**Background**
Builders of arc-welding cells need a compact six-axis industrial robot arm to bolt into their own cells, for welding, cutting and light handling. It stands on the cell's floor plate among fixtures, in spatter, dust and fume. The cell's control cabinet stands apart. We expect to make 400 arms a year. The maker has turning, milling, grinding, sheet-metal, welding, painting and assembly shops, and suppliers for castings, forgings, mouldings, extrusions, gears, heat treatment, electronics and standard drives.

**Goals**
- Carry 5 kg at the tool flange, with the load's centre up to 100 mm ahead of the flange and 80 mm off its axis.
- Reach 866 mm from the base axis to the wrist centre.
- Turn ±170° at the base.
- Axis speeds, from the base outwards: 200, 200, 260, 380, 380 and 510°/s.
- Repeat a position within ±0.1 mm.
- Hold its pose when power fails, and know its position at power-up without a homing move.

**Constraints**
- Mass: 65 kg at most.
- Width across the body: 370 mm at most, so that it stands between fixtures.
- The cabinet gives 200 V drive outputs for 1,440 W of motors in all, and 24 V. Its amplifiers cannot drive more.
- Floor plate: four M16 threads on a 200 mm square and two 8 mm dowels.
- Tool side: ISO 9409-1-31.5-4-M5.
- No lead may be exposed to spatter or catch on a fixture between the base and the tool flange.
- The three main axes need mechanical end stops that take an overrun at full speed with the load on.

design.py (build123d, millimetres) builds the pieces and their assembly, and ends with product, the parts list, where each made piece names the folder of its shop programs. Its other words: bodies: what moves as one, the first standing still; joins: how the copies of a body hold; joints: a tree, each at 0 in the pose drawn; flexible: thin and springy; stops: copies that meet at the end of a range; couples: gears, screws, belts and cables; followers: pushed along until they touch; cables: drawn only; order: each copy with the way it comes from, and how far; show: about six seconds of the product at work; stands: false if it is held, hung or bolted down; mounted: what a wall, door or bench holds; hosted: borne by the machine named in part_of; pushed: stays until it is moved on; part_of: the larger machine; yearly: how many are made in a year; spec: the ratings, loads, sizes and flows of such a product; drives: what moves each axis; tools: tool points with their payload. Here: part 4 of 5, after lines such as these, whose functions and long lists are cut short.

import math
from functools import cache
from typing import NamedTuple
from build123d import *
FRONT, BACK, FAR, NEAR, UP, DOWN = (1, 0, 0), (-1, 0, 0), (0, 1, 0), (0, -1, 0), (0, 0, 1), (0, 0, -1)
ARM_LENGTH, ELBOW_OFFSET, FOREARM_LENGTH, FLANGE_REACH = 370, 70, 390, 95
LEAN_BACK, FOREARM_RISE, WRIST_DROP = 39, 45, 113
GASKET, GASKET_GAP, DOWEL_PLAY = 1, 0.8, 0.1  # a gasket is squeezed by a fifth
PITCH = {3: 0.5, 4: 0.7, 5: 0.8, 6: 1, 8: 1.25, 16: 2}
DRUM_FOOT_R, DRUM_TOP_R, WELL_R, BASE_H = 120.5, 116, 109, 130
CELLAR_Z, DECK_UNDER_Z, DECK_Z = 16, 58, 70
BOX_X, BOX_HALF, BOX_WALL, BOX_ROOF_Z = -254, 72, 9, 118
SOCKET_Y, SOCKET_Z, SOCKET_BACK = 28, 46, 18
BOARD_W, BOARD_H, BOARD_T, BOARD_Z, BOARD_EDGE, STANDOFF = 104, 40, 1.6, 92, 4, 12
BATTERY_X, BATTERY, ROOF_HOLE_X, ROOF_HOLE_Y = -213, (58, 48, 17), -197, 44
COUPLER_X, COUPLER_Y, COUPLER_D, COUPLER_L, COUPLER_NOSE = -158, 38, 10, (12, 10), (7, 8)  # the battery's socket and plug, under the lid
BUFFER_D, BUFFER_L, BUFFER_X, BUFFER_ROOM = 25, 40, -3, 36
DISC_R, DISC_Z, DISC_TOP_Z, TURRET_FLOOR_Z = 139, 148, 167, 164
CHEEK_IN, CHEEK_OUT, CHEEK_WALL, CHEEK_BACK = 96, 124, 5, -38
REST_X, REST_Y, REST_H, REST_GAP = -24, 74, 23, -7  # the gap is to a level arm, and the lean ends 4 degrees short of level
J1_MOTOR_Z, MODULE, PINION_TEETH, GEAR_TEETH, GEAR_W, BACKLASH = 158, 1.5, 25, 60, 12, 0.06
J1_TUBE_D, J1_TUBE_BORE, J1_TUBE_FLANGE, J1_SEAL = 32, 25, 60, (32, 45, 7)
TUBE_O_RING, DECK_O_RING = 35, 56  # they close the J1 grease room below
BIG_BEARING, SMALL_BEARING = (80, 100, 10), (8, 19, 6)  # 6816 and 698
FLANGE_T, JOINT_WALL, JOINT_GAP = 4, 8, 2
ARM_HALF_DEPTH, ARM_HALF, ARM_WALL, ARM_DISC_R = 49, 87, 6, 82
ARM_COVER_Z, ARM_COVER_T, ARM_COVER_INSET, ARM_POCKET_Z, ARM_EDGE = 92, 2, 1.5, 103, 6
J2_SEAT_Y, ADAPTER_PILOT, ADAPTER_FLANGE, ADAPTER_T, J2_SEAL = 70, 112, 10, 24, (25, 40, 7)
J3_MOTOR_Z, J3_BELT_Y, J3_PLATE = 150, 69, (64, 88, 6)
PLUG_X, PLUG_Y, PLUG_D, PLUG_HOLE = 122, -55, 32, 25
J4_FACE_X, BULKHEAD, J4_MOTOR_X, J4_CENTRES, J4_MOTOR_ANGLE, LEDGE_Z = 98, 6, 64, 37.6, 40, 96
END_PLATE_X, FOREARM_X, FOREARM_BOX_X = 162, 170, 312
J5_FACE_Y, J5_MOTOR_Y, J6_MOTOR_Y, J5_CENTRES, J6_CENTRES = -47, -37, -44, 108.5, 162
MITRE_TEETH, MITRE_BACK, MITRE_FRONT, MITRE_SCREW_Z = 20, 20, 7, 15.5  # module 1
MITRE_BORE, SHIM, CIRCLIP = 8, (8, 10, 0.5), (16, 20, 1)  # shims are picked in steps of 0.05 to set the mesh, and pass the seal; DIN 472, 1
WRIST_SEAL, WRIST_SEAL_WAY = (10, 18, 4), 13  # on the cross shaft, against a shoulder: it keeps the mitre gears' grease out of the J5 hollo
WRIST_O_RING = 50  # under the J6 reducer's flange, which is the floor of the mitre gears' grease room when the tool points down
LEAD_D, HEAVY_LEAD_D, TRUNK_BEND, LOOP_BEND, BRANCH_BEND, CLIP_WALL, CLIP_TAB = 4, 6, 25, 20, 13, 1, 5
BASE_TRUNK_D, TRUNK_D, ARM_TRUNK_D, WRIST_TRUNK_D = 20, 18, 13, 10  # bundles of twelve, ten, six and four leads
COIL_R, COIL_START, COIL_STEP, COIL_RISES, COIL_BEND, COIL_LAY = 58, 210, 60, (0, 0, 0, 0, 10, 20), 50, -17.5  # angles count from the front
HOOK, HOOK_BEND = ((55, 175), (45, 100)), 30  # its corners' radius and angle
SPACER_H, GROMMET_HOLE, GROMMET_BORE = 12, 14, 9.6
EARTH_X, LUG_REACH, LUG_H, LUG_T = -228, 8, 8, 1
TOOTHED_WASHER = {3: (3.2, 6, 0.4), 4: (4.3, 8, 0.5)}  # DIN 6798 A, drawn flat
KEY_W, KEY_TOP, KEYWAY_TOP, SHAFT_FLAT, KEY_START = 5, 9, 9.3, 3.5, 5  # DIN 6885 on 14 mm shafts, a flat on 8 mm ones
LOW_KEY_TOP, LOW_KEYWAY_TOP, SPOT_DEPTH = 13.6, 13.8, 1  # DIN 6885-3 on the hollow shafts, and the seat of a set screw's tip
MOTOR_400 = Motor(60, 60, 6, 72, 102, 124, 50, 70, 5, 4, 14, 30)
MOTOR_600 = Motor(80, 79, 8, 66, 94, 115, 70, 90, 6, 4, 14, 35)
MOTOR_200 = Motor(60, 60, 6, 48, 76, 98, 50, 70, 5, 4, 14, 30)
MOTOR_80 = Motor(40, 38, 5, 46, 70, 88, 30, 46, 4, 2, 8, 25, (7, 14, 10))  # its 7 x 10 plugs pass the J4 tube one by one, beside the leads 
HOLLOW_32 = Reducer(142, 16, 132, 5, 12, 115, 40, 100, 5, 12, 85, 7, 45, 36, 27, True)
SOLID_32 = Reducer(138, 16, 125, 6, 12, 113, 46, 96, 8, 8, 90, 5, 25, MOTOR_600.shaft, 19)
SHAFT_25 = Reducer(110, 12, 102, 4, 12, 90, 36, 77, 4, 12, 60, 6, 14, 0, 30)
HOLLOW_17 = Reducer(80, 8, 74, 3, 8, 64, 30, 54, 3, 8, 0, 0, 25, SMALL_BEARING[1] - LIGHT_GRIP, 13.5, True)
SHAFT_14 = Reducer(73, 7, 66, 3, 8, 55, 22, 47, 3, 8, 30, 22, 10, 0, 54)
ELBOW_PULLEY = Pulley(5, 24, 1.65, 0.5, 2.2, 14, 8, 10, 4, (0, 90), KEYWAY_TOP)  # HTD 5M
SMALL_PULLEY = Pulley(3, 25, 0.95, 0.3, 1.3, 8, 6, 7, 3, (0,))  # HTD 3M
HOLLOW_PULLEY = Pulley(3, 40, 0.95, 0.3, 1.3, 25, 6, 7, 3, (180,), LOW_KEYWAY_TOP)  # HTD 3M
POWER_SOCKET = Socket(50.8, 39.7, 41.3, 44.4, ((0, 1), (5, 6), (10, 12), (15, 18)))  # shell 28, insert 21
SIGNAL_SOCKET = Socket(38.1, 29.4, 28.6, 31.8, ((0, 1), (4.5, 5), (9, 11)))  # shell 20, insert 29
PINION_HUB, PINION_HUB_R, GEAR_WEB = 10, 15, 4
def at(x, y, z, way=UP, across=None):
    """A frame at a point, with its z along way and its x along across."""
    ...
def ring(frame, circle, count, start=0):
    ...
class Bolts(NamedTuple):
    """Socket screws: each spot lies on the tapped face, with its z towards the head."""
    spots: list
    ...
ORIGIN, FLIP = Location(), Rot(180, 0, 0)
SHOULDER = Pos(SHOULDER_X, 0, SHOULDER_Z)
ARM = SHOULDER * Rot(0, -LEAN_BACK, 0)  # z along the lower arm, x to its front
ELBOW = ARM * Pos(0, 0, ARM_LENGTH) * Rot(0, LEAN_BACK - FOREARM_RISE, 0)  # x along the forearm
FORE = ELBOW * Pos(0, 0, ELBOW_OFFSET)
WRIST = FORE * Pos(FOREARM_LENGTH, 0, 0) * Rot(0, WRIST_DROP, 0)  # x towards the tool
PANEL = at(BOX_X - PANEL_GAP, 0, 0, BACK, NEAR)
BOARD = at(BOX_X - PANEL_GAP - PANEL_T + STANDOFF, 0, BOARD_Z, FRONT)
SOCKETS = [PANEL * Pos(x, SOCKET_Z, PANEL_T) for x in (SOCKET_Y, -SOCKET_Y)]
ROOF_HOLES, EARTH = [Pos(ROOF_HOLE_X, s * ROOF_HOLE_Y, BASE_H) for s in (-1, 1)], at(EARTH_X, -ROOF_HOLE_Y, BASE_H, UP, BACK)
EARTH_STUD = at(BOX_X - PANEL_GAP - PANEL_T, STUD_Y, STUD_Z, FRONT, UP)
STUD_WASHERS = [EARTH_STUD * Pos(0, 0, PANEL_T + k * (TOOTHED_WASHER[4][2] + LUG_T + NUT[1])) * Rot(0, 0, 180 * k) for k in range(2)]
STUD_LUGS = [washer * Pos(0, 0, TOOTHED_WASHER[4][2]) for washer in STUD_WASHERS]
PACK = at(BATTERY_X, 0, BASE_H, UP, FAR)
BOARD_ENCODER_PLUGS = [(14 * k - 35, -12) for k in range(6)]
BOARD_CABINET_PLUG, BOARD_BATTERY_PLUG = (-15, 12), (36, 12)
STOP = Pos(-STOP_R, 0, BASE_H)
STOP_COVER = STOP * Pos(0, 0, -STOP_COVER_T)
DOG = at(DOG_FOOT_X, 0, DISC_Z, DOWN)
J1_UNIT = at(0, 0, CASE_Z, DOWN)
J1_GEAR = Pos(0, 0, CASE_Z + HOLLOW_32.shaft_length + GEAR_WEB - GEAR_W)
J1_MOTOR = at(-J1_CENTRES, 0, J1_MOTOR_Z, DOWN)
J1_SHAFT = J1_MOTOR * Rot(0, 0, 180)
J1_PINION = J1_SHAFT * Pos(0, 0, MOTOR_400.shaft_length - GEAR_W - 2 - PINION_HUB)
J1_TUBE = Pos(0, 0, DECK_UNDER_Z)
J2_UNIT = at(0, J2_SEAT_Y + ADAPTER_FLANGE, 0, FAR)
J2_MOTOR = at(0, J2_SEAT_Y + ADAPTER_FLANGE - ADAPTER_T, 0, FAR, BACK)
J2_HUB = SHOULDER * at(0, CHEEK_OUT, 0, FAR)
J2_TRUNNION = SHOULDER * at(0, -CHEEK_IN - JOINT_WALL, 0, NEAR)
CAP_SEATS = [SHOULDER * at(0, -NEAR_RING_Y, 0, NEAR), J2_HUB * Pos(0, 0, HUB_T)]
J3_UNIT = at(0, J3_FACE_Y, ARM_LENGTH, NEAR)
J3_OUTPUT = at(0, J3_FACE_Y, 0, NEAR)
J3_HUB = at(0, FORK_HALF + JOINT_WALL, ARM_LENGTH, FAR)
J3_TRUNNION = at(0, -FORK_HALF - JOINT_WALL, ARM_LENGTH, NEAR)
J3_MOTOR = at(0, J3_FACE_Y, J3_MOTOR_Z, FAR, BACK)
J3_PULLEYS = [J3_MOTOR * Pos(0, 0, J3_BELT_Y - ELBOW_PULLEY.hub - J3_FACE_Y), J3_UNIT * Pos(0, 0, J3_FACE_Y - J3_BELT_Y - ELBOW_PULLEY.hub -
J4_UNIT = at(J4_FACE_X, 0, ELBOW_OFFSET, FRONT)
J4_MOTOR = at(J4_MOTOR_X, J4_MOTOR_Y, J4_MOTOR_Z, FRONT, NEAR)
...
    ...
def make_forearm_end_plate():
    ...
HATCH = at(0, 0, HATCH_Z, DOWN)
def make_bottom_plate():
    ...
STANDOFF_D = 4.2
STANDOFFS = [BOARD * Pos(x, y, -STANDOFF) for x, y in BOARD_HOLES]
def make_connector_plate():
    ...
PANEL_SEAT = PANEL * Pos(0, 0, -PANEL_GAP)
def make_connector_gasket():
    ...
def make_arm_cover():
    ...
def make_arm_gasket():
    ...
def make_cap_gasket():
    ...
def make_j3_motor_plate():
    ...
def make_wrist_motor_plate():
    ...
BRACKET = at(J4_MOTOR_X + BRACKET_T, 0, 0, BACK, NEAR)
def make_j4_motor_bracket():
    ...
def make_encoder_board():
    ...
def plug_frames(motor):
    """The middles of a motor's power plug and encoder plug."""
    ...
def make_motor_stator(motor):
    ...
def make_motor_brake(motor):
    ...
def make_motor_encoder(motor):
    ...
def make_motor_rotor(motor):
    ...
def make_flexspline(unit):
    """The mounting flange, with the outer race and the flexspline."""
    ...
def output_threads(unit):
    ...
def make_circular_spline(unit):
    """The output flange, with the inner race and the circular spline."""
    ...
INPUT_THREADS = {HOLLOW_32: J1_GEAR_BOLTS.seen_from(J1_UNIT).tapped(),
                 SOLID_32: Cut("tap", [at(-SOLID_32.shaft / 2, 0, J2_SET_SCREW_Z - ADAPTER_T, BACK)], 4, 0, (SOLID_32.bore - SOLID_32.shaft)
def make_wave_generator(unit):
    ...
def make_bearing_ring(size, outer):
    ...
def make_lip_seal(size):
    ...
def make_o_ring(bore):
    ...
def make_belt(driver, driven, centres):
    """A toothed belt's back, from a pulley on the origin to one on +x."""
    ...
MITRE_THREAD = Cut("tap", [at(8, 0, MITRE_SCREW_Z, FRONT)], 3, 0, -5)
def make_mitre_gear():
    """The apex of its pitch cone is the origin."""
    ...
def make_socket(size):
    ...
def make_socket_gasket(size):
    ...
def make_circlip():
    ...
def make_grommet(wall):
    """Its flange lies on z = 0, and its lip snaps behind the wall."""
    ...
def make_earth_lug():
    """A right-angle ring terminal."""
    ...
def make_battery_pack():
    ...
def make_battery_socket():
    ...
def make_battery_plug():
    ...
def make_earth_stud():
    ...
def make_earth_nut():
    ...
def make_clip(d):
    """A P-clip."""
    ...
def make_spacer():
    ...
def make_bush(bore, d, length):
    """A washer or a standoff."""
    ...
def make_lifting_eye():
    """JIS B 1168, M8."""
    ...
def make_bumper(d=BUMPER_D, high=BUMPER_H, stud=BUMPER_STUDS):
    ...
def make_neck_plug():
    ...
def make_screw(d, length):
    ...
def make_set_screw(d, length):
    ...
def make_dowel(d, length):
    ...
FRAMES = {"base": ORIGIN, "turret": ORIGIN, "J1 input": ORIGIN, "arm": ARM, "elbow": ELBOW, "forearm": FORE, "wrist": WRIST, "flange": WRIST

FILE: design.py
# Screws and set screws are set with thread locker, which also seals the holes that open into grease; those of the sockets and the earth lug go dry into bare threads
FASTENINGS = {
    "base": [ANCHOR_BOLTS.on_washer(ANCHOR_WASHER), HATCH_BOLTS, PANEL_BOLTS, *(bolts.on_washer(TOOTHED_WASHER[bolts.d]) for bolts in (POWER_BOLTS, SIGNAL_BOLTS, EARTH_BOLTS)), BOARD_BOLTS, BATTERY_BOLTS,
             LID_BOLTS, J1_OUTPUT_BOLTS, J1_TUBE_BOLTS, BASE_CLIP_BOLTS, BATTERY_CLIP_BOLTS, STOP_COVER_BOLTS],
    "J1 input": [J1_GEAR_BOLTS],
    "turret": [J1_HOUSING_BOLTS, CASE_BOLTS, DOG_BOLTS, J1_MOTOR_BOLTS, HOOD_BOLTS, BLANKING_BOLTS, J2_HUB_BOLTS, J2_OUTPUT_BOLTS, J2_TRUNNION_BOLTS, NEAR_CAP_BOLTS, FAR_CAP_BOLTS, VENT_BOLTS, TURRET_CLIP_BOLTS,
               COIL_CLIP_BOLTS, CASE_PLUGS, RING_PLUG],
    "arm": [J2_HOUSING_BOLTS, J2_UNIT_BOLTS, J2_MOTOR_BOLTS, J3_HOUSING_BOLTS, J3_HUB_BOLTS, J3_TRUNNION_BOLTS, J3_MOTOR_BOLTS, J3_PLATE_BOLTS, NEAR_COVER_BOLTS, FAR_COVER_BOLTS, ARM_CLIP_BOLTS],
    "elbow": [J3_OUTPUT_BOLTS, J4_HOUSING_BOLTS, J4_MOTOR_BOLTS, BRACKET_BOLTS, HEAD_BOLTS, DRAIN_PLUG, ELBOW_CLIP_BOLTS],
    "forearm": [J4_OUTPUT_BOLTS, J4_TUBE_BOLTS, SLEEVE_BOLTS, END_BOLTS, J5_HOUSING_BOLTS, J5_MOTOR_BOLTS, J6_MOTOR_BOLTS, J5_PLATE_BOLTS, J6_PLATE_BOLTS, BELT_COVER_BOLTS, MOTOR_COVER_BOLTS, FOREARM_CLIP_BOLTS, NOSE_PLUG],
    "wrist": [J5_OUTPUT_BOLTS, WRIST_CAP_BOLTS, J6_HOUSING_BOLTS, COLLAR_BOLTS, MITRE_INLET, MITRE_OUTLET],
    "flange": [J6_OUTPUT_BOLTS]}


class Screw(NamedTuple):
    name: str
    body: str
    bolts: Bolts
    place: Location


def all_screws():
    counts = {}
    for body, patterns in FASTENINGS.items():
        for bolts in patterns:
            size = f"Screw M{bolts.d}x{bolts.length}"
            for spot in bolts.spots:
                counts[size] = counts.get(size, 0) + 1
                yield Screw(f"{size}-{counts[size]}", body, bolts, FRAMES[body] * spot * Pos(0, 0, bolts.grip))


SCREWS = list(all_screws())


def copies(piece, *places):
    return [place * piece for place in places]


def screws(d, length):
    return copies(make_screw(d, length), *(s.place for s in SCREWS if (s.bolts.d, s.bolts.length) == (d, length)))


def set_screws(d, length, tip, z, *hubs, angle=0):
    return copies(make_set_screw(d, length), *(hub * Rot(0, 0, angle) * at(tip + length, 0, z, FRONT) for hub in hubs))


def dowels(*pins):
    return copies(make_dowel(pins[0].d, pins[0].length), *(pin.spot * Pos(0, 0, -pin.deep) for pin in pins))


def belt_place(driver, driven):
    """On the driving pulley, with x towards the driven one."""
    to = (driver.inverse() * driven).position
    return driver * Rot(0, 0, math.degrees(math.atan2(to.Y, to.X)))


WRIST_MOTORS = [ELBOW * J4_MOTOR, FORE * J5_MOTOR, FORE * J6_MOTOR]
WRIST_UNITS = [ELBOW * J4_UNIT, FORE * J5_UNIT]
TRUNNIONS = [J2_TRUNNION, ARM * J3_TRUNNION]
BIG_BEARINGS = [place * Pos(0, 0, JOURNAL_Z) for place in TRUNNIONS]

SMALL_BEARINGS = [WRIST * CROSS_SHAFT * Pos(0, 0, z) for z in (BELTS_MEET_Y, MITRE_BACK)]
ELBOW_PULLEYS = [ARM * place for place in J3_PULLEYS]
SMALL_PULLEYS = [ELBOW * J4_PULLEY, FORE * J5_PULLEY, FORE * J6_PULLEY, WRIST * CROSS_SHAFT * Pos(0, 0, CROSS_END)]
HOLLOW_PULLEYS = [ELBOW * J4_WHEEL, FORE * J5_WHEEL]
MITRES = [WRIST * CROSS_SHAFT, WRIST * J6_MITRE]
SHIMS = [*(MITRES[0] * Pos(0, 0, z - SHIM[2]) for z in (CROSS_COLLAR, BELTS_MEET_Y)), MITRES[1] * Pos(0, 0, MITRE_BACK)]

if __name__ == "__main__":
    assembly = Compound(children=[
        ORIGIN * make_base(),  # Base-1
        LID * make_battery_lid(),  # Battery lid-1
        HATCH * make_bottom_plate(),  # Bottom plate-1
        PANEL * make_connector_plate(),  # Connector plate-1
        PANEL_SEAT * make_connector_gasket(),  # Connector gasket-1
        BOARD * make_encoder_board(),  # Encoder board-1
        *copies(make_bush(3, STANDOFF_D, STANDOFF), *STANDOFFS),  # Standoff
        SOCKETS[0] * make_socket(POWER_SOCKET),  # Power socket-1
        SOCKETS[1] * make_socket(SIGNAL_SOCKET),  # Signal socket-1
        PACK * make_battery_pack(),  # Battery pack-1
        COUPLER * make_battery_plug(),  # Battery plug-1
        COUPLER * make_battery_socket(),  # Battery socket-1
        BATTERY_CLIP * make_clip(COUPLER_D),  # Battery socket clip-1
        STOP * make_stop_pin(),  # Stop pin-1
        *copies(make_bumper(BUFFER_D, BUFFER_L, BUFFER_STUDS), *(STOP * spot for spot in BUFFER_STUDS.spots)),  # Stop buffer
        STOP_COVER * make_stop_cover(),  # Stop cover-1
        J1_TUBE * Pos(0, 0, 0.75) * make_o_ring(TUBE_O_RING),  # Tube O-ring-1
        Pos(0, 0, DECK_Z - 0.75) * make_o_ring(DECK_O_RING),  # Deck O-ring-1
        J1_TUBE * make_j1_cable_tube(),  # J1 cable tube-1
        *copies(make_bush(*ANCHOR_WASHER), *ANCHOR_BOLTS.seats()),  # Anchor washer
        J1_UNIT * make_flexspline(HOLLOW_32),  # J1 flexspline-1
        J1_UNIT * make_circular_spline(HOLLOW_32),  # J1 circular spline-1
        J1_UNIT * make_wave_generator(HOLLOW_32),  # J1 wave generator-1
        J1_GEAR * make_j1_gear(),  # J1 gear-1
        J1_PINION * make_j1_pinion(),  # J1 pinion-1
        J1_MOTOR * make_motor_stator(MOTOR_400),  # J1 motor stator-1
        J1_SHAFT * make_motor_rotor(MOTOR_400),  # J1 motor rotor-1
        J1_MOTOR * make_motor_brake(MOTOR_400),  # J1 motor brake-1
        J1_MOTOR * make_motor_encoder(MOTOR_400),  # J1 motor encoder-1
        CASE * make_gear_case(),  # Gear case-1
        Pos(0, 0, DISC_Z - 0.75) * make_o_ring(CASE_O_RING),  # Gear case O-ring-1
        at(0, 0, J1_MOTOR_Z, DOWN) * make_lip_seal(J1_SEAL),  # J1 lip seal-1
        ORIGIN * make_turret(),  # Turret-1
        HOOD * make_turret_hood(),  # Turret hood-1
        DOG * make_stop_dog(),  # Stop dog-1
        *copies(make_lifting_eye(), *EYE_STUDS.spots),  # Lifting eye
        J2_HUB * make_shoulder_hub(),  # Shoulder hub-1
        *copies(make_cap_gasket(), *CAP_SEATS),  # Cap gasket
        *copies(make_shoulder_cap(), *(seat * Pos(0, 0, GASKET_GAP) for seat in CAP_SEATS)),  # Shoulder cap
        *copies(make_trunnion(), *TRUNNIONS),  # Trunnion
        *copies(make_bearing_ring(BIG_BEARING, False), *BIG_BEARINGS),  # Support bearing inner
        *copies(make_bearing_ring(BIG_BEARING, True), *BIG_BEARINGS),  # Support bearing outer
        ARM * make_lower_arm(),  # Lower arm-1
        ARM * J2_UNIT * make_flexspline(SOLID_32),  # J2 flexspline-1
        SHOULDER * J2_UNIT * make_circular_spline(SOLID_32),  # J2 circular spline-1
        ARM * J2_MOTOR * Pos(0, 0, ADAPTER_T) * make_wave_generator(SOLID_32),  # J2 wave generator-1
        ARM * J2_MOTOR * make_j2_motor_adapter(),  # J2 motor adapter-1
        *copies(make_o_ring(REDUCER_O_RING), *(unit * Pos(0, 0, -0.75) for unit in (J1_UNIT, ARM * J2_UNIT))),  # Reducer O-ring
        ARM * J2_MOTOR * Pos(0, 0, J2_SEAL_Z) * make_lip_seal(J2_SEAL),  # J2 lip seal-1
        ARM * J2_MOTOR * make_motor_stator(MOTOR_600),  # J2 motor stator-1
        ARM * J2_MOTOR * make_motor_rotor(MOTOR_600),  # J2 motor rotor-1
        ARM * J2_MOTOR * make_motor_brake(MOTOR_600),  # J2 motor brake-1
        ARM * J2_MOTOR * make_motor_encoder(MOTOR_600),  # J2 motor encoder-1
        *copies(make_arm_gasket(), *(ARM * at(0, y, 0, NEAR) for y in (-ARM_HALF, ARM_HALF + GASKET))),  # Arm gasket
        *copies(make_arm_cover(), *(ARM * at(0, y, 0, NEAR) for y in (-ARM_HALF - GASKET_GAP, ARM_HALF + GASKET_GAP + ARM_COVER_T))),  # Arm cover
        *copies(make_bumper(), *(ARM * spot for spot in BUMPER_STUDS.spots)),  # Bumper
        *copies(make_bumper(BUFFER_D, REST_H, REST_STUDS), *REST_STUDS.spots),  # Rear buffer
        ARM * J3_MOTOR * make_j3_motor_plate(),  # J3 motor plate-1
        ARM * J3_MOTOR * make_motor_stator(MOTOR_200),  # J3 motor stator-1
        ARM * J3_MOTOR * make_motor_rotor(MOTOR_200),  # J3 motor rotor-1
        ARM * J3_MOTOR * make_motor_brake(MOTOR_200),  # J3 motor brake-1
        ARM * J3_MOTOR * make_motor_encoder(MOTOR_200),  # J3 motor encoder-1
        *copies(make_elbow_pulley(), *ELBOW_PULLEYS),  # Elbow pulley
        belt_place(*ELBOW_PULLEYS) * make_belt(ELBOW_PULLEY, ELBOW_PULLEY, ARM_LENGTH - J3_MOTOR_Z),  # J3 belt-1
        ARM * J3_HUB * make_elbow_hub(),  # Elbow hub-1
        ARM * J3_UNIT * make_flexspline(SHAFT_25),  # J3 flexspline-1
        ELBOW * J3_OUTPUT * make_circular_spline(SHAFT_25),  # J3 circular spline-1
        ARM * J3_UNIT * make_wave_generator(SHAFT_25),  # J3 wave generator-1
        ELBOW * make_elbow_housing(),  # Elbow housing-1
        ELBOW * HEAD_COVER * make_elbow_cover(),  # Elbow cover-1
        ELBOW * at(PLUG_X, PLUG_Y, ELBOW_OFFSET, NEAR) * make_neck_plug(),  # Neck plug-1
        ELBOW * BRACKET * make_j4_motor_bracket(),  # J4 motor bracket-1
        *copies(make_motor_stator(MOTOR_80), *WRIST_MOTORS),  # Wrist motor stator
        *copies(make_motor_rotor(MOTOR_80), *WRIST_MOTORS),  # Wrist motor rotor
        *copies(make_motor_brake(MOTOR_80), *WRIST_MOTORS),  # Wrist motor brake
        *copies(make_motor_encoder(MOTOR_80), *WRIST_MOTORS),  # Wrist motor encoder
        *copies(make_flexspline(HOLLOW_17), *WRIST_UNITS),  # Wrist flexspline
        *copies(make_circular_spline(HOLLOW_17), ELBOW * J4_UNIT, WRIST * J5_OUTPUT),  # Wrist circular spline
        *copies(make_wave_generator(HOLLOW_17), *WRIST_UNITS),  # Wrist wave generator
        *copies(make_small_pulley(), *SMALL_PULLEYS),  # Small pulley
        *copies(make_hollow_pulley(), *HOLLOW_PULLEYS),  # Hollow pulley
        belt_place(SMALL_PULLEYS[0], HOLLOW_PULLEYS[0]) * make_belt(SMALL_PULLEY, HOLLOW_PULLEY, J4_CENTRES),  # J4 belt-1
        belt_place(SMALL_PULLEYS[1], HOLLOW_PULLEYS[1]) * make_belt(SMALL_PULLEY, HOLLOW_PULLEY, J5_CENTRES),  # J5 belt-1
        belt_place(*SMALL_PULLEYS[2:]) * make_belt(SMALL_PULLEY, SMALL_PULLEY, J6_CENTRES),  # J6 belt-1
        FORE * SLEEVE * make_roll_sleeve(),  # Roll sleeve-1
        FORE * SLEEVE * make_j4_cable_tube(),  # J4 cable tube-1
        FORE * END_PLATE * make_forearm_end_plate(),  # Forearm end plate-1
        FORE * make_forearm(),  # Forearm-1
        *copies(make_wrist_motor_plate(), *WRIST_MOTORS[1:]),  # Wrist motor plate
        FORE * BELT_COVER * make_belt_cover(),  # Belt cover-1
        FORE * MOTOR_COVER * make_motor_cover(),  # Motor cover-1
        WRIST * make_wrist_body(),  # Wrist body-1
        WRIST * WRIST_SEAL_SEAT * make_lip_seal(WRIST_SEAL),  # Wrist lip seal-1
        WRIST * J6_UNIT * Pos(0, 0, -0.75) * make_o_ring(WRIST_O_RING),  # Wrist O-ring-1
        WRIST * CROSS_SHAFT * make_cross_shaft(),  # Cross shaft-1
        *copies(make_bearing_ring(SMALL_BEARING, False), *SMALL_BEARINGS),  # Shaft bearing inner
        *copies(make_bearing_ring(SMALL_BEARING, True), *SMALL_BEARINGS),  # Shaft bearing outer
        *copies(make_mitre_gear(), *MITRES),  # Mitre gear
        *copies(make_bush(*SHIM), *SHIMS),  # Shim
        SMALL_BEARINGS[0] * Pos(0, 0, SMALL_BEARING[2]) * make_circlip(),  # Circlip-1
        WRIST * WRIST_CAP * make_wrist_cap(),  # Wrist cap-1
        WRIST * J6_HOUSING * make_flexspline(SHAFT_14),  # J6 flexspline-1
        WRIST * J6_UNIT * make_circular_spline(SHAFT_14),  # J6 circular spline-1
        WRIST * J6_SHAFT * make_wave_generator(SHAFT_14),  # J6 wave generator-1
        WRIST * FLANGE_RING * make_flange_ring(),  # Flange ring-1
        WRIST * TOOL_FLANGE * make_tool_flange(),  # Tool flange-1
        SOCKETS[0] * make_socket_gasket(POWER_SOCKET),  # Power socket gasket-1
        SOCKETS[1] * make_socket_gasket(SIGNAL_SOCKET),  # Signal socket gasket-1
        *copies(make_grommet(BASE_H - BOX_ROOF_Z), *ROOF_HOLES),  # Roof grommet
        *copies(make_earth_lug(), EARTH, *STUD_LUGS),  # Earth lug
        EARTH_STUD * make_earth_stud(),  # Earth stud-1
        *copies(make_earth_nut(), *(lug * Pos(0, 0, LUG_T) for lug in STUD_LUGS)),  # Earth nut
        *copies(make_bush(*TOOTHED_WASHER[4]), *EARTH_BOLTS.seats(), *STUD_WASHERS),  # Toothed washer M4
        *copies(make_bush(*TOOTHED_WASHER[3]), *POWER_BOLTS.seats(), *SIGNAL_BOLTS.seats()),  # Toothed washer M3
        *copies(make_spacer(), BASE_CLIP, ELBOW * ELBOW_CLIP, FORE * FOREARM_CLIP, COIL_CLIP),  # Clip spacer
        BASE_CLIP * make_clip(BASE_TRUNK_D),  # Base harness clip-1
        *copies(make_clip(TRUNK_D), TURRET_CLIP, ARM * BARREL_CLIP, COIL_CLIP),  # Harness clip
        *copies(make_clip(ARM_TRUNK_D), ARM * ARM_CLIP, ELBOW * ELBOW_CLIP),  # Arm harness clip
        FORE * FOREARM_CLIP * make_clip(WRIST_TRUNK_D),  # Wrist harness clip-1
        *dowels(CASE_DOWEL, SHOULDER_DOWEL, ADAPTER_DOWEL.seen_from(ARM.inverse())),  # Dowel 5x12
        *dowels(SLEEVE_DOWEL.seen_from(FORE.inverse())),  # Dowel 4x20
        *dowels(ELBOW_DOWEL.seen_from(ARM.inverse())),  # Dowel 4x10
        *dowels(TOOL_DOWEL.seen_from(WRIST.inverse())),  # Dowel 3x8
        *set_screws(3, 4, SHAFT_FLAT, MITRE_SCREW_Z, *MITRES),  # Set screw M3x4
        *set_screws(3, 8, HOLLOW_PULLEY.bore / 2 - SPOT_DEPTH, HOLLOW_PULLEY.hub / 2, *HOLLOW_PULLEYS, angle=HOLLOW_PULLEY.screws[0]),  # Set screw M3x8
        *set_screws(3, 10, SHAFT_FLAT, SMALL_PULLEY.hub / 2, *SMALL_PULLEYS),  # Set screw M3x10
        *set_screws(4, 5, MOTOR_600.shaft / 2, J2_SET_SCREW_Z, ARM * J2_MOTOR * Rot(0, 0, 180)),  # Set screw M4x5
        *set_screws(4, 6, KEY_TOP, PINION_HUB / 2, J1_PINION),  # Set screw M4x6
        *set_screws(4, 12, KEY_TOP, ELBOW_PULLEY.hub / 2, *ELBOW_PULLEYS),  # Set screw M4x12
        *set_screws(4, 12, ELBOW_PULLEY.bore / 2, ELBOW_PULLEY.hub / 2, *ELBOW_PULLEYS, angle=ELBOW_PULLEY.screws[1]),  # Set screw M4x12
        *copies(make_set_screw(RING_VENT.d, RING_VENT.length), *(spot * Pos(0, 0, -1) for spot in (*RING_VENT.spots, ARM * BARREL_VENT.spots[0]))),  # Set screw M6x5
        *screws(3, 8),  # Screw M3x8
        *screws(3, 10),  # Screw M3x10
        *screws(3, 12),  # Screw M3x12
        *screws(3, 14),  # Screw M3x14
        *screws(3, 25),  # Screw M3x25
        *screws(4, 5),  # Screw M4x5
        *screws(4, 8),  # Screw M4x8
        *screws(4, 10),  # Screw M4x10
        *screws(4, 12),  # Screw M4x12
        *screws(4, 14),  # Screw M4x14
        *screws(4, 16),  # Screw M4x16
        *screws(4, 20),  # Screw M4x20
        *screws(4, 25),  # Screw M4x25
        *screws(4, 35),  # Screw M4x35
        *screws(5, 8),  # Screw M5x8
        *screws(5, 12),  # Screw M5x12
        *screws(5, 14),  # Screw M5x14
        *screws(5, 16),  # Screw M5x16
        *screws(5, 20),  # Screw M5x20
        *screws(5, 25),  # Screw M5x25
        *screws(6, 6),  # Screw M6x6
        *screws(6, 16),  # Screw M6x16
        *screws(6, 25),  # Screw M6x25
        *screws(6, 35),  # Screw M6x35
        *screws(8, 25),  # Screw M8x25
        *screws(16, 20),  # Screw M16x20
    ])


# ---------------------------------------------------------------- the harness

def point(body, x, y, z, bend=BRANCH_BEND):
    """A corner of a lead's way, in its link's frame."""
    return body, (FRAMES[body] * Pos(x, y, z)).position, bend


def point_on(body, frame, x=0, y=0, z=0, bend=BRANCH_BEND):
    return point(body, *(frame * Pos(x, y, z)).position, bend)


def coil_corner(r, angle, rise=0):
    """A corner of the clock spring, about J2 and outward of its clip."""
    return "turret", *(J2_TRUNNION * Rot(0, 0, angle) * Pos(r, 0, FLANGE_T + SPACER_H + loop_of(TRUNK_D).position.Z + rise)).position


COIL_ENTRY, *COIL = (coil_corner(COIL_R / math.cos(math.radians(COIL_STEP / 2)), COIL_START + (0.5 - k) * COIL_STEP, rise) for k, rise in enumerate((0, *COIL_RISES)))
(_, CELLAR_RUN_Y, CELLAR_RUN_Z), CHEST_RUN_Z = (BASE_CLIP * loop_of(BASE_TRUNK_D)).position, (TURRET_CLIP * loop_of(TRUNK_D)).position.Z
CHEEK_RUN_Y, BARREL_RUN_Y, ARM_RUN_Y = 0.5 - (CHEEK_IN + CHEEK_OUT) / 2, (BARREL_CLIP * loop_of(TRUNK_D)).position.Y, (ARM_CLIP * loop_of(ARM_TRUNK_D)).position.Y
ELBOW_RUN, FOREARM_RUN = ELBOW_CLIP * loop_of(ARM_TRUNK_D), tuple((FOREARM_CLIP * loop_of(WRIST_TRUNK_D)).position)[1:]
TRUNNION_RUN_Y, MOTORS_APART = -80, J6_CENTRES - J5_CENTRES
# Each stretch of the trunk: the middle of the leads that it still holds, its bends' radius, and its corners.
# A loop round the cellar leaves 480 mm free between the clips at J1, the clock spring 610 mm at J2, a turn round the elbow's drum 430 mm at J3, and a loop round its chin 560 mm at J4: under 360 degrees a metre
STRETCHES = [
    ((0, 0), TRUNK_BEND, {"gather": ("base", -135, 0, CELLAR_RUN_Z), "cellar": ("base", -65, CELLAR_RUN_Y, CELLAR_RUN_Z), "cellar front": ("base", 78, CELLAR_RUN_Y, CELLAR_RUN_Z),
                          "cellar corner": ("base", 78, 68, CELLAR_RUN_Z), "cellar side": ("base", 0, 68, CELLAR_RUN_Z), "under J1": ("base", 0, 0, CELLAR_RUN_Z)}),
    ((0, -1.2), TRUNK_BEND, {"J1": ("turret", 0, 0, CHEST_RUN_Z), "cheek foot": ("turret", 0, CHEEK_RUN_Y, CHEST_RUN_Z), "cheek": ("turret", 92, CHEEK_RUN_Y, 236), "ring": ("turret", 95, CHEEK_RUN_Y, 274),
                             "cap": COIL_ENTRY}),
    ((0, -1.2), COIL_BEND, {f"coil {k}": corner for k, corner in enumerate(COIL)}),
    ((0, -1.2), HOOK_BEND, {f"hook {k}": coil_corner(*corner, COIL_RISES[-1]) for k, corner in enumerate(HOOK)}),
    ((0, -1.2), TRUNK_BEND, {"barrel": ("arm", 0, BARREL_RUN_Y, 0), "J2": ("arm", 0, BARREL_RUN_Y, 125), "window": ("arm", 0, ARM_RUN_Y, 160), "J3": ("arm", 0, ARM_RUN_Y, 196)}),
    ((2, 0), LOOP_BEND, {"pocket": ("arm", 0, ARM_RUN_Y, 222), "clip": ("arm", 0, ARM_RUN_Y, 244), "trunnion": ("arm", 0, TRUNNION_RUN_Y, 284),
                         "elbow disc": ("arm", 0, TRUNNION_RUN_Y, ARM_LENGTH), "elbow": ("elbow", 0, -32, 0), "turn foot": ("elbow", 0, -32, -64), "turn low": ("elbow", -54, -30, -38),
                         "turn back": ("elbow", -64, -24, 14), "turn top": ("elbow", *(ELBOW_RUN * Pos(-80, 0, 0)).position), "J4": ("elbow", *(ELBOW_RUN * Pos(22, 0, 0)).position)}),
    ((0, 0), LOOP_BEND, {"chin": ("elbow", *(ELBOW_RUN * Pos(78, 0, 0)).position), "chin back": ("elbow", -14, -5, -100), "drum": ("elbow", -52, 0, -10), "head": ("elbow", -36, 0, ELBOW_OFFSET),
                         "neck": ("forearm", FOREARM_X, 0, 0), "forearm": ("forearm", 203, *FOREARM_RUN), "J5": ("forearm", 244, *FOREARM_RUN),
                         "J6": ("forearm", FOREARM_LENGTH - J6_CENTRES + MOTORS_APART / 2, *FOREARM_RUN)})]
TRUNK = [(name, middle, *point(*corner, bend)) for middle, bend, corners in STRETCHES for name, corner in corners.items()]


def along_trunk(last, place):
    """The corners of a lead that keeps its place in the bundle as far as the corner named last."""
    way, across, up = Vector(FRONT), Vector(FAR), Vector(UP)
    for (name, middle, body, p, bend), (*_, q, _) in zip(TRUNK, TRUNK[1:] + TRUNK[:1]):
        offset = across * (place[0] - middle[0]) + up * (place[1] - middle[1])
        if name == last:
            yield body, p + offset, BRANCH_BEND
            return
        on = (q - p).normalized()
        yield body, p + offset - way * (offset.dot(on) / (1 + way.dot(on))), bend - offset.dot(on) / max(way.cross(on).length, 0.01)
        across, up = (v - (way + on) * (v.dot(on) / (1 + way.dot(on))) for v in (across, up))
        if name.startswith("coil"):
            across, up = (v.rotate(Axis((0, 0, 0), on), COIL_LAY) for v in (across, up))
        way = on


def cable(corners, finish, d=LEAD_D):
    """Straight runs and round bends through the corners."""
    ways = [(b[1] - a[1]).normalized() for a, b in zip(corners, corners[1:])]
    through = [(corners[0][0], corners[0][1], ways[0])]
    for (body, p, bend), a, b in zip(corners[1:], ways, ways[1:]):
        reach = max(bend, 3 * d + 0.5) * math.tan(math.radians(a.get_angle(b)) / 2)
        through += [(body, p - a * max(reach, 3), a), (body, p + b * max(reach, 3), b)] if reach > 0.01 else []
    through.append((corners[-1][0], corners[-1][1], ways[-1]))
    return {"d": d, "finish": finish, "through": [[body, [round(v, 2) for v in p], [round(v, 4) for v in way]] for body, p, way in through]}

def branch(axis, k):
    """From the trunk to a motor's power plug (k = 0) or encoder plug (k = 1)."""
    body, frame, motor = [("turret", J1_MOTOR, MOTOR_400), ("arm", J2_MOTOR, MOTOR_600), ("arm", J3_MOTOR, MOTOR_200),
                          ("elbow", J4_MOTOR, MOTOR_80), ("forearm", J5_MOTOR, MOTOR_80), ("forearm", J6_MOTOR, MOTOR_80)][axis]
    plug, top, flank = frame * plug_frames(motor)[k], motor.plug[0] / 2, motor.plug[1] / 2
    if motor is MOTOR_600:  # a loop lets these two be plugged in outside the far ring, before the drive is pushed home
        x, y = 12 * k - 33, -50
        return [point(body, 8, y - 12 * k, 172), *(point(body, x, *corner) for corner in ((y, 172), (y, 100), (36, 100), (36, 56))), point_on(body, plug, y=50), point_on(body, plug, y=flank)]
    if motor is MOTOR_200:
        return [point(body, plug.position.X, TRUNNION_RUN_Y, J3_MOTOR_Z + 46 - 6 * k), *(point_on(body, plug, y=y) for y in (46 - 6 * k, flank))]
    if body == "forearm":
        return [point_on(body, plug, y=-y) for y in (MOTORS_APART / 2 if frame is J6_MOTOR else 20, flank)]
    turn = [point_on(body, ELBOW_RUN, 22, 4 - 8 * k, 32)] if body == "elbow" else []
    return [*turn, point_on(body, plug, top + 24), point_on(body, plug, top)]


# Where each axis' leads leave the trunk, and the places of its power lead and its encoder lead in it
LEAD_WAYS = [("J1", (0, 6.6), (5, 6)), ("J2", (0, -6.6), (-5, -6)), ("J3", (-6, -2), (-6, 2)), ("J4", (6, -2), (6, 2)), ("J5", (-2, -2), (-2, 2)), ("J6", (2, -2), (2, 2))]


def harness():
    # The leads are robot cable for a torsion of 360 degrees a metre each way. The clock spring is laced to shape in a greased braided sleeve, and is clipped free of twist with the lower arm upright
    for axis, (last, *places) in enumerate(LEAD_WAYS):
        starts = ring(SOCKETS[0] * FLIP * Pos(0, 0, SOCKET_BACK), 20, 6)[axis], BOARD * Pos(*BOARD_ENCODER_PLUGS[axis], BOARD_T)
        for k, (start, place, finish) in enumerate(zip(starts, places, ("orange plastic", "green plastic"))):
            yield cable([point_on("base", start), point_on("base", start, z=45), *along_trunk(last, place), *branch(axis, k)], finish,
                        HEAVY_LEAD_D if last in ("J1", "J2") and k == 0 else LEAD_D)
    socket, plug = SOCKETS[1] * FLIP * Pos(0, 0, SOCKET_BACK), BOARD * Pos(*BOARD_CABINET_PLUG, BOARD_T)
    yield cable([point_on("base", socket), (*point_on("base", socket, z=26)[:2], 24), (*point_on("base", plug, z=30)[:2], 24), point_on("base", plug)], "grey plastic", 7)
    pin, (lug, first, second) = SOCKETS[0] * FLIP * Pos(0, 0, SOCKET_BACK), (frame * Pos(-LUG_REACH, 0, LUG_H) for frame in (EARTH, *STUD_LUGS))
    earth = [point_on("base", pin), point_on("base", pin, z=14), point_on("base", first, z=19), point_on("base", first)]
    bond = [point_on("base", second), point_on("base", second, z=14), point_on("base", second, -22, z=14), point_on("base", ROOF_HOLES[0], z=-62),
            point_on("base", ROOF_HOLES[0], z=LUG_H + 9), point_on("base", lug, z=9), point_on("base", lug)]
    for corners in (earth, bond):
        yield cable([(body, p, 8) for body, p, _ in corners], "yellow plastic", 2.5)
    header, plug, socket = BOARD * Pos(*BOARD_BATTERY_PLUG, BOARD_T), COUPLER * Pos(0, 0, COUPLER_L[1]), COUPLER * Pos(0, 0, -COUPLER_L[0])
    for s, finish in ((-1, "red plastic"), (1, "black plastic")):
        tail = [point_on("base", PACK, -s, -BATTERY[1] / 2, BATTERY[2] - 3), point_on("base", PACK, -s, BATTERY_X - COUPLER_X - s, BATTERY[2] - 3), point_on("base", plug, s, z=6), point_on("base", plug, s)]
        lead = [point_on("base", socket, s), point_on("base", socket, s, z=-8 - s), point_on("base", ROOF_HOLES[1], y=s, z=10), point_on("base", ROOF_HOLES[1], y=s, z=header.position.Z - BASE_H),
                point_on("base", header, s, z=20), point_on("base", header, s)]
        for corners in (tail, lead):
            yield cable([(body, p, 6) for body, p, _ in corners], finish, 1.5)


# ---------------------------------------------------------------- parts list, bodies and order of assembly

PAINT, A356, AL6061, C45, S235, NBR = "#d9ead0 paint", "aluminium A356", "aluminium 6061-T6", "steel C45", "mild steel S235", "rubber NBR"
AL5052, GEAR_STEEL, S355, ACETAL = "aluminium 5052-H32", "alloy steel 42CrMo4", "structural steel S355", "acetal (POM)"
MADE = [
    (A356, PAINT, "Base", "Battery lid", "Gear case", "Turret", "Turret hood", "Shoulder cap", "Lower arm", "Elbow housing", "Elbow cover", "Forearm", "Belt cover", "Motor cover", "Wrist body"),
    (AL6061, PAINT, "Shoulder hub", "Wrist cap"), (AL6061, "dark grey paint", "Forearm end plate"), (AL5052, PAINT, "Arm cover"),
    (AL6061, "aluminium", "J2 motor adapter", "Elbow hub", "Roll sleeve", "Elbow pulley", "Small pulley", "Hollow pulley"),
    (C45, "blackened steel", "Flange ring", "Tool flange", "Trunnion", "J1 cable tube", "Cross shaft"), (GEAR_STEEL, "steel", "J1 gear", "J1 pinion"),
    (GEAR_STEEL, "blackened steel", "Stop dog", "Stop pin"), (S355, "zinc steel", "Stop cover"),
    (S235, "zinc steel", "Bottom plate", "J3 motor plate", "J4 motor bracket", "Wrist motor plate"), (S235, "black paint", "Connector plate"),
    (NBR, "black rubber", "Connector gasket"), (NBR, "grey rubber", "Arm gasket", "Cap gasket"), (ACETAL, "white plastic", "J4 cable tube"), ("FR4", "green plastic", "Encoder board")]


def bought(name, finish, material, grams, *threads):
    return {"bought": name, "finish": finish, "material": material, "grams": grams, **({"threads": list(threads)} if threads else {})}


def thread(male, d, start, end):
    return {"male": male, "d": d, "pitch": PITCH[d], "from": list(start), "to": list(end)}


def tapped_holes(cut):
    return [thread(False, cut.d, spot.position, (spot * Pos(0, 0, cut.bottom)).position) for spot in cut.spots]


def motor_pieces(axis, watts, motor, *grams, options="24 V brake"):
    name = f"AC servo motor 200 V {watts} W, rated at 3000 rpm, 6000 rpm at most, {motor.square} mm flange, with {options} and absolute encoder"
    looks = (("stator", "dark grey paint", "steel"), ("rotor", "steel", "steel"), ("brake", "aluminium", "steel"), ("encoder", "black plastic", "PBT-GF30"))
    return {f"{axis} motor {part}": bought(name, finish, material, g) for (part, finish, material), g in zip(looks, grams)}


def reducer_pieces(axis, kind, unit, *grams):
    name = f"strain wave reducer {kind}, with crossed-roller bearing and lip seals"
    return {f"{axis} flexspline": bought(name, "steel", "steel", grams[0]), f"{axis} circular spline": bought(name, "blackened steel", "steel", grams[1], *tapped_holes(output_threads(unit))),
            f"{axis} wave generator": bought(name, "steel", "steel", grams[2], *(tapped_holes(INPUT_THREADS[unit]) if unit in INPUT_THREADS else ()))}


def motor_case(axis, n=1):
    return [f"{axis} motor {part}-{n}" for part in ("stator", "brake", "encoder")]


def whole_motor(axis, n=1):
    return [*motor_case(axis, n), f"{axis} motor rotor-{n}"]


def whole_reducer(axis, n=1):
    return [f"{axis} {part}-{n}" for part in ("flexspline", "circular spline", "wave generator")]


def whole_bearing(kind, n):
    return [f"{kind} bearing inner-{n}", f"{kind} bearing outer-{n}"]


def numbered(name, count):
    return [f"{name}-{n + 1}" for n in range(count)]


def direction(frame, way=UP):
    return [round(v, 6) for v in (frame * Pos(*way)).position - frame.position]


def put(way, travel, *names):
    return {"put": list(names), "from": list(way), "travel": travel}


def screwed(bolts, deep=0, only=slice(None)):
    own = [s for s in SCREWS if s.bolts.spots is bolts.spots][only]
    return put(direction(own[0].place), bolts.length + 2 + deep, *(s.name for s in own))


def one_by_one(bolts):
    return [screwed(bolts, only=slice(k, k + 1)) for k in range(len(bolts.spots))]


def group(name, first, *steps):
    return {"group": name, "steps": [{"put": first}, *steps]}


def wheel_on(place, way, wheel, *set_screws, angles=(0,)):
    return [put(direction(place, way), 30, wheel), *(put(direction(place * Rot(0, 0, angle), FRONT), 15, name) for angle, name in zip(angles, set_screws))]


def belted(name):
    return {"put": [name], "in_place": "wound"}  # an endless belt is slipped over its pulleys, and tensioned by sliding the motor in its slots


def wrist_drive(n, plate, bolts):
    return group(f"J{n + 3} motor", whole_motor("Wrist", n), put(direction(WRIST_MOTORS[n - 1]), 30, plate), screwed(bolts), *wheel_on(SMALL_PULLEYS[n - 1], UP, f"Small pulley-{n}", f"Set screw M3x10-{n}"))


def hinge(name, on, moves, frame, *travel):
    return {"name": name, "type": "hinge", "on": on, "moves": moves, "at": list(frame.position), "axis": direction(frame), **({"range": list(travel)} if travel else {})}


def through_reducer(joint, ratio, axis, n=1):
    return {"follows": f"{joint} input", "drive": joint, "ratio": ratio, "between": [f"{axis} wave generator-{n}", f"{axis} circular spline-{n}"], "unit": True}


def drive(joint, axis, n, rated, peak, speed):
    return {"joint": joint, "by": [f"{axis} motor stator-{n}", f"{axis} motor rotor-{n}"], "rated": rated, "peak": peak, "speed": speed, "brake": True}


BODIES = {
    "base": ["Base-1", "J1 circular spline-1"],
    "turret": ["Turret-1", "Turret hood-1", "Gear case-1", "Gear case O-ring-1", "Reducer O-ring-1", "J1 lip seal-1", "J1 flexspline-1", *motor_case("J1"), "Stop dog-1", *numbered("Lifting eye", 2), "Shoulder hub-1",
               *numbered("Cap gasket", 2), *numbered("Shoulder cap", 2), "Trunnion-1", "Support bearing inner-1", "J2 circular spline-1", "Harness clip-1", *numbered("Dowel 5x12", 2), *numbered("Rear buffer", 2), "Set screw M6x5-1",
               "Clip spacer-4", "Harness clip-3"],
    "arm": ["Lower arm-1", "Support bearing outer-1", "J2 flexspline-1", "J2 motor adapter-1", "Reducer O-ring-2", "J2 lip seal-1", *motor_case("J2"), *numbered("Arm gasket", 2), *numbered("Arm cover", 2),
            *numbered("Bumper", 3), "J3 motor plate-1", *motor_case("J3"), "J3 belt-1", "Elbow hub-1", "J3 flexspline-1", "Trunnion-2", "Support bearing inner-2", "Harness clip-2", "Arm harness clip-1",
            "Dowel 5x12-3", "Dowel 4x10-1", "Set screw M6x5-2"],
    "elbow": ["Elbow housing-1", "Elbow cover-1", "Neck plug-1", "Support bearing outer-2", "J3 circular spline-1", "J4 motor bracket-1", *motor_case("Wrist", 1), "J4 belt-1", "Wrist flexspline-1", "Clip spacer-2", "Arm harness clip-2"],
    "forearm": ["Forearm-1", "Wrist circular spline-1", "Roll sleeve-1", "J4 cable tube-1", "Forearm end plate-1", *numbered("Wrist motor plate", 2), *motor_case("Wrist", 2), *motor_case("Wrist", 3),
                "J5 belt-1", "J6 belt-1", "Wrist flexspline-2", "Belt cover-1", "Motor cover-1", "Dowel 4x20-1", "Clip spacer-3", "Wrist harness clip-1"],
    "wrist": ["Wrist body-1", "Wrist lip seal-1", "Wrist O-ring-1", "Wrist circular spline-2", "Wrist cap-1", "Shaft bearing outer-2", "J6 flexspline-1", "Flange ring-1"],
    "flange": ["Tool flange-1", "J6 circular spline-1", "Dowel 3x8-1"],
    "stop pin": ["Stop pin-1", *numbered("Stop buffer", 2)],
    "J1 input": ["J1 wave generator-1", "J1 gear-1"],
    "J1 rotor": ["J1 motor rotor-1", "J1 pinion-1", "Set screw M4x6-1"],
    "J2 input": ["J2 motor rotor-1", "J2 wave generator-1", "Set screw M4x5-1"],
    "J3 input": ["J3 wave generator-1", "Elbow pulley-2", "Set screw M4x12-2", "Set screw M4x12-4"],
    "J3 rotor": ["J3 motor rotor-1", "Elbow pulley-1", "Set screw M4x12-1", "Set screw M4x12-3"],
    "J4 input": ["Wrist wave generator-1", "Hollow pulley-1", "Set screw M3x8-1"],
    "J5 input": ["Wrist wave generator-2", "Hollow pulley-2", "Set screw M3x8-2", "Shaft bearing outer-1", "Circlip-1"],
    "J6 input": ["J6 wave generator-1", "Mitre gear-2", "Set screw M3x4-2", "Shim-3"],
    "cross shaft": ["Cross shaft-1", "Mitre gear-1", "Set screw M3x4-1", "Small pulley-4", "Set screw M3x10-4", *numbered("Shaft bearing inner", 2), *numbered("Shim", 2)],
    **{f"J{n + 3} rotor": [f"Wrist motor rotor-{n}", f"Small pulley-{n}", f"Set screw M3x10-{n}"] for n in (1, 2, 3)}}

ARM_UP, ARM_FRONT, FORE_ALONG, FORE_UP, TOOL_WAY = direction(ARM), direction(ARM, FRONT), direction(FORE, FRONT), direction(FORE), direction(WRIST, FRONT)
ACROSS, ELBOW_ANGLE = at(0, 0, 0, FAR), 90 - LEAN_BACK + FOREARM_RISE
# The finished harness is threaded plug by plug as each link goes on, before the clips and covers; cast covers, the wrist cap and the J1 motor are bedded in liquid gasket
ORDER = [
    group("stop pin", ["Stop pin-1"], put(NEAR, 12, "Stop buffer-1"), put(FAR, 12, "Stop buffer-2")),
    {"put": ["Base-1"]}, put(UP, 50, "@stop pin"), put(UP, 30, "Stop cover-1"), screwed(STOP_COVER_BOLTS), put(UP, 70, "Deck O-ring-1"),
    group("J1 drive", ["Gear case-1"], put(DOWN, 10, "Reducer O-ring-1"), put(DOWN, 40, *whole_reducer("J1")), screwed(J1_HOUSING_BOLTS), put(UP, 30, "J1 gear-1"), screwed(J1_GEAR_BOLTS), put(UP, 10, "Gear case O-ring-1"),
          *one_by_one(CASE_PLUGS)),
    group("turret", ["Turret-1"], put(DOWN, 15, "J1 lip seal-1"), put(DOWN, 15, "Dowel 5x12-1"), put(FAR, 15, "Dowel 5x12-2"),
          put(DOWN, 20, "@J1 drive"), screwed(CASE_BOLTS), put(DOWN, 20, "Stop dog-1"), screwed(DOG_BOLTS), *one_by_one(BLANKING_BOLTS),
          screwed(RING_PLUG), put(direction(RING_VENT.spots[0]), 10, "Set screw M6x5-1"), put(UP, 15, *numbered("Rear buffer", 2))),
    put(UP, 90, "@turret"), screwed(J1_OUTPUT_BOLTS), put(DOWN, 70, "Tube O-ring-1"), put(DOWN, 170, "J1 cable tube-1"), screwed(J1_TUBE_BOLTS),
    group("J1 motor", whole_motor("J1"), *wheel_on(J1_PINION, UP, "J1 pinion-1", "Set screw M4x6-1")), put(UP, 100, "@J1 motor"), screwed(J1_MOTOR_BOLTS),
    put(UP, 50, "Harness clip-1"), screwed(TURRET_CLIP_BOLTS), put(UP, 80, "Turret hood-1"), screwed(HOOD_BOLTS),
    group("lower arm", ["Lower arm-1"], put(FAR, 40, "Dowel 5x12-3", "Dowel 4x10-1"), put(ARM_FRONT, 15, *numbered("Bumper", 2)), put(direction(ARM, BACK), 15, "Bumper-3"),
          put(direction(ARM * BARREL_VENT.spots[0]), 10, "Set screw M6x5-2")), put(UP, 220, "@lower arm"),
    *(group(f"J{n + 1} trunnion", [f"Trunnion-{n}"], put(FAR, 15, *whole_bearing("Support", n))) for n in (1, 2)),
    put(NEAR, 60, "@J2 trunnion"), screwed(J2_TRUNNION_BOLTS),
    group("J2 drive", ["J2 motor adapter-1"], put(FAR, 20, "J2 lip seal-1"), put(NEAR, 40, *whole_motor("J2")), screwed(J2_MOTOR_BOLTS), put(FAR, 20, "Reducer O-ring-2"), put(FAR, 40, *whole_reducer("J2")),
          screwed(J2_UNIT_BOLTS), put(direction(ARM * J2_MOTOR, BACK), 70, "Set screw M4x5-1")),
    put(FAR, 190, "@J2 drive"), screwed(J2_HOUSING_BOLTS), put(FAR, 15, "Shoulder hub-1"), screwed(J2_OUTPUT_BOLTS), screwed(J2_HUB_BOLTS),
    group("J4 drive", whole_reducer("Wrist", 1), *wheel_on(HOLLOW_PULLEYS[0], UP, "Hollow pulley-1", "Set screw M3x8-1", angles=HOLLOW_PULLEY.screws)), wrist_drive(1, "J4 motor bracket-1", J4_MOTOR_BOLTS),
    put(ARM_UP, 230, "Elbow housing-1"),
    group("J3 drive", ["Elbow hub-1"], put(NEAR, 40, *whole_reducer("J3")), screwed(J3_HOUSING_BOLTS), *wheel_on(ELBOW_PULLEYS[1], DOWN, "Elbow pulley-2", "Set screw M4x12-2", "Set screw M4x12-4", angles=ELBOW_PULLEY.screws)),
    put(FAR, 80, "@J3 drive"), screwed(J3_HUB_BOLTS), screwed(J3_OUTPUT_BOLTS, 100),
    put(NEAR, 110, "Clip spacer-2"), put(NEAR, 100, "Arm harness clip-2"), screwed(ELBOW_CLIP_BOLTS), put(NEAR, 45, "@J3 trunnion"), screwed(J3_TRUNNION_BOLTS),
    group("J3 motor", whole_motor("J3"), put(FAR, 35, "J3 motor plate-1"), screwed(J3_MOTOR_BOLTS), *wheel_on(ELBOW_PULLEYS[0], UP, "Elbow pulley-1", "Set screw M4x12-1", "Set screw M4x12-3", angles=ELBOW_PULLEY.screws)),
    put(FAR, 140, "@J3 motor"), belted("J3 belt-1"), screwed(J3_PLATE_BOLTS),
    put(FORE_ALONG, 85, "@J4 drive"), screwed(J4_HOUSING_BOLTS),
    group("roll sleeve", ["Roll sleeve-1"], put(FORE_ALONG, 15, "Dowel 4x20-1")),
    put(FORE_ALONG, 45, "@roll sleeve"), screwed(J4_OUTPUT_BOLTS), put(FORE_ALONG, 90, "J4 cable tube-1"), screwed(J4_TUBE_BOLTS, 30),
    put(FORE_ALONG, 20, "Forearm end plate-1"), screwed(SLEEVE_BOLTS),
    group("J5 drive", whole_reducer("Wrist", 2), put(NEAR, 10, "Circlip-1"), put(NEAR, 10, *whole_bearing("Shaft", 1)), *wheel_on(HOLLOW_PULLEYS[1], DOWN, "Hollow pulley-2", "Set screw M3x8-2", angles=HOLLOW_PULLEY.screws)),
    group("J6 drive", whole_reducer("J6"), put(direction(WRIST, BACK), 20, "Shim-3"), *wheel_on(MITRES[1], DOWN, "Mitre gear-2", "Set screw M3x4-2")),
    group("tool flange", ["Tool flange-1"], put(direction(WRIST, BACK), 10, "Dowel 3x8-1")),
    group("cross shaft", ["Cross shaft-1"], *wheel_on(MITRES[0], UP, "Mitre gear-1", "Set screw M3x4-1"), put(FAR, 10, *whole_bearing("Shaft", 2)), put(NEAR, 25, "Shim-1")),
    group("wrist body", ["Wrist body-1"], put(FAR, 65, "Wrist lip seal-1"), *one_by_one(COLLAR_BOLTS), screwed(MITRE_OUTLET)),
    wrist_drive(2, "Wrist motor plate-1", J5_MOTOR_BOLTS), wrist_drive(3, "Wrist motor plate-2", J6_MOTOR_BOLTS),
    group("forearm", ["Forearm-1"], screwed(NOSE_PLUG), put(NEAR, 45, "@J5 drive"), screwed(J5_HOUSING_BOLTS), put(FAR, 100, "@wrist body"), screwed(J5_OUTPUT_BOLTS),
          put(TOOL_WAY, 15, "Wrist O-ring-1"), put(TOOL_WAY, 65, "@J6 drive"), put(TOOL_WAY, 20, "Flange ring-1"), screwed(J6_HOUSING_BOLTS), put(TOOL_WAY, 10, "@tool flange"), screwed(J6_OUTPUT_BOLTS),
          put(FAR, 120, "@cross shaft"), put(FAR, 30, "Wrist cap-1"), screwed(WRIST_CAP_BOLTS), screwed(MITRE_INLET), put(NEAR, 110, "@J5 motor"), belted("J5 belt-1"), screwed(J5_PLATE_BOLTS),
          put(NEAR, 20, "Shim-2"), *wheel_on(SMALL_PULLEYS[3], DOWN, "Small pulley-4", "Set screw M3x10-4"), put(NEAR, 110, "@J6 motor"), belted("J6 belt-1"), screwed(J6_PLATE_BOLTS)),
    # J4 has no belt yet, and is turned by hand to bring each of the forearm's screws to the top, where a straight driver passes over the open head
    put(FORE_ALONG, 15, "@forearm"), *one_by_one(END_BOLTS), put(FORE_UP, 50, "@J4 motor"), belted("J4 belt-1"), screwed(BRACKET_BOLTS),
    put(FAR, 90, "Clip spacer-3"), put(FAR, 80, "Wrist harness clip-1"), screwed(FOREARM_CLIP_BOLTS),
    put(NEAR, 45, "Clip spacer-4"), put(NEAR, 25, "Harness clip-3"), screwed(COIL_CLIP_BOLTS),
    put(NEAR, 35, "Harness clip-2", "Arm harness clip-1"), screwed(ARM_CLIP_BOLTS), put(DOWN, 70, "Clip spacer-1"), put(DOWN, 50, "Base harness clip-1"), screwed(BASE_CLIP_BOLTS),
    group("connector plate", ["Connector plate-1"], put(BACK, 20, *numbered("Standoff", 4), "Earth stud-1"), put(BACK, 5, "Power socket gasket-1", "Signal socket gasket-1"),
          put(BACK, 25, "Power socket-1", "Signal socket-1"), put(BACK, 20, *numbered("Toothed washer M3", 8)), screwed(POWER_BOLTS), screwed(SIGNAL_BOLTS),
          *(put(FRONT, 20, name) for n in (1, 2) for name in (f"Toothed washer M4-{n + 1}", f"Earth lug-{n + 1}", f"Earth nut-{n}")), put(FRONT, 10, "Encoder board-1"), screwed(BOARD_BOLTS)),
    put(BACK, 5, "Connector gasket-1"), put(BACK, 30, "@connector plate"), screwed(PANEL_BOLTS), put(UP, 20, *numbered("Roof grommet", 2)), put(UP, 15, "Earth lug-1"), put(UP, 15, "Toothed washer M4-1"), screwed(EARTH_BOLTS),
    group("battery socket", ["Battery socket clip-1"], put(NEAR, 15, "Battery socket-1")), put(UP, 20, "@battery socket"), screwed(BATTERY_CLIP_BOLTS),
    put(UP, 20, "Battery pack-1"), screwed(BATTERY_BOLTS), put(NEAR, 12, "Battery plug-1"), put(UP, 30, "Battery lid-1"), screwed(LID_BOLTS),
    put(DOWN, 15, "Bottom plate-1"), screwed(HATCH_BOLTS),
    put(NEAR, 5, "Cap gasket-1"), put(NEAR, 20, "Shoulder cap-1"), screwed(NEAR_CAP_BOLTS), put(FAR, 15, "Cap gasket-2"), put(FAR, 20, "Shoulder cap-2"), screwed(FAR_CAP_BOLTS), *one_by_one(VENT_BOLTS),
    put(NEAR, 4, "Arm gasket-1"), put(NEAR, 4, "Arm cover-1"), screwed(NEAR_COVER_BOLTS), put(FAR, 4, "Arm gasket-2"), put(FAR, 4, "Arm cover-2"), screwed(FAR_COVER_BOLTS),
    put(FORE_UP, 15, "Elbow cover-1"), screwed(HEAD_BOLTS), screwed(DRAIN_PLUG), put(NEAR, 12, "Neck plug-1"),
    put(NEAR, 30, "Belt cover-1"), screwed(BELT_COVER_BOLTS), put(FAR, 15, "Motor cover-1"), screwed(MOTOR_COVER_BOLTS),
    put(UP, 15, *numbered("Lifting eye", 2)),
    *({"put": [name], "path": [[0, 0, 25], [0, spot.position.Y, 0]]} for names in (numbered("Anchor washer", 4), screwed(ANCHOR_BOLTS)["put"]) for name, spot in zip(names, ANCHOR_BOLTS.spots))]

product = {
    "name": "Six-axis industrial robot arm, 5 kg, 866 mm",
    "yearly": 400,
    "pieces": {
        **{name: {"folder": name.lower().replace(" ", "_"), "material": material, "finish": finish} for material, finish, *names in MADE for name in names},
        **motor_pieces("J1", 400, MOTOR_400, 950, 350, 400, 100, options="shaft oil seal, 24 V brake"), **motor_pieces("J2", 600, MOTOR_600, 1400, 550, 600, 120),
        **motor_pieces("J3", 200, MOTOR_200, 620, 250, 400, 100), **motor_pieces("Wrist", 80, MOTOR_80, 290, 90, 200, 50),
        **reducer_pieces("J1", "size 32, 50:1, hollow shaft", HOLLOW_32, 1500, 1900, 500), **reducer_pieces("J2", "size 32, 120:1, keyed hub", SOLID_32, 1300, 1800, 400),
        **reducer_pieces("J3", "size 25, 120:1, input shaft", SHAFT_25, 700, 1000, 200), **reducer_pieces("Wrist", "size 17, 50:1, hollow shaft", HOLLOW_17, 260, 420, 130),
        **reducer_pieces("J6", "size 14, 50:1, input shaft", SHAFT_14, 230, 230, 80),
        **{f"Support bearing {part}": bought("ball bearing 6816-2RS C3, 80 x 100 x 10", "steel", "steel", 75) for part in ("inner", "outer")},
        **{f"Shaft bearing {part}": bought("ball bearing 698-2RS C3, 8 x 19 x 6", "steel", "steel", 3.5) for part in ("inner", "outer")},
        "J1 lip seal": bought("radial lip seal 32 x 45 x 7", "black rubber", NBR, 9), "J2 lip seal": bought("radial lip seal 25 x 40 x 7", "black rubber", NBR, 8),
        "Wrist lip seal": bought("radial lip seal 10 x 18 x 4", "black rubber", NBR, 2),
        **{f"{name} O-ring": {"bought": f"ORING {bore}x2"} for name, bore in (("Gear case", CASE_O_RING), ("Reducer", REDUCER_O_RING), ("Tube", TUBE_O_RING), ("Deck", DECK_O_RING), ("Wrist", WRIST_O_RING))},
        **{f"{axis} belt": bought(f"toothed belt HTD {size}", "black rubber", "rubber CR", grams) for axis, size, grams in (("J3", "560-5M-9", 20), ("J4", "174-3M-6", 3), ("J5", "315-3M-6", 5), ("J6", "399-3M-6", 6))},
        "Mitre gear": bought("hardened mitre bevel gear, module 1, 20 teeth, bore 8", "steel", "steel", 15, *tapped_holes(MITRE_THREAD)),
        "Shim": bought("shim washer 8 x 10 x 0.5", "steel", "steel", 0.1), "Circlip": {**bought("circlip DIN 472 19 x 1", "blackened steel", "spring steel", 1), "flexible": True},
        "Power socket": bought("keyed circular flange socket, MS3102 28-21, 37 poles, 500 V 13 A", "zinc steel", "aluminium", 95),
        "Signal socket": bought("keyed circular flange socket, MS3102 20-29, 17 poles", "zinc steel", "aluminium", 50),
        "Battery pack": bought("encoder battery pack 3.6 V, three ER14505 primary cells, with fuse and leads", "black plastic", "ABS", 70),
        **{f"Battery {part}": bought("keyed in-line plug and socket with latch, 2 poles, 3 A", "white plastic", "PA6", 1.5) for part in ("plug", "socket")},
        "Lifting eye": bought("eye bolt JIS B 1168 M8", "zinc steel", "steel", 30, thread(True, 8, (0, 0, 0), (0, 0, -EYE_STUDS.length))),
        "Bumper": bought("urethane bumper 18 x 15 with M6 stud", "#ecd070 plastic", "TPU", 8, thread(True, 6, (0, 0, 0), (0, 0, -BUMPER_STUDS.length))),
        **{name: bought(f"urethane buffer {BUFFER_D} x {high}, 95 Shore A, with M6 stud", "#ecd070 plastic", "TPU", grams, thread(True, 6, (0, 0, 0), (0, 0, -BUFFER_STUDS.length)))
           for name, high, grams in (("Stop buffer", BUFFER_L, 28), ("Rear buffer", REST_H, 18))},
        "Neck plug": bought("rubber blanking plug for a 25 mm hole", "black rubber", NBR, 4),
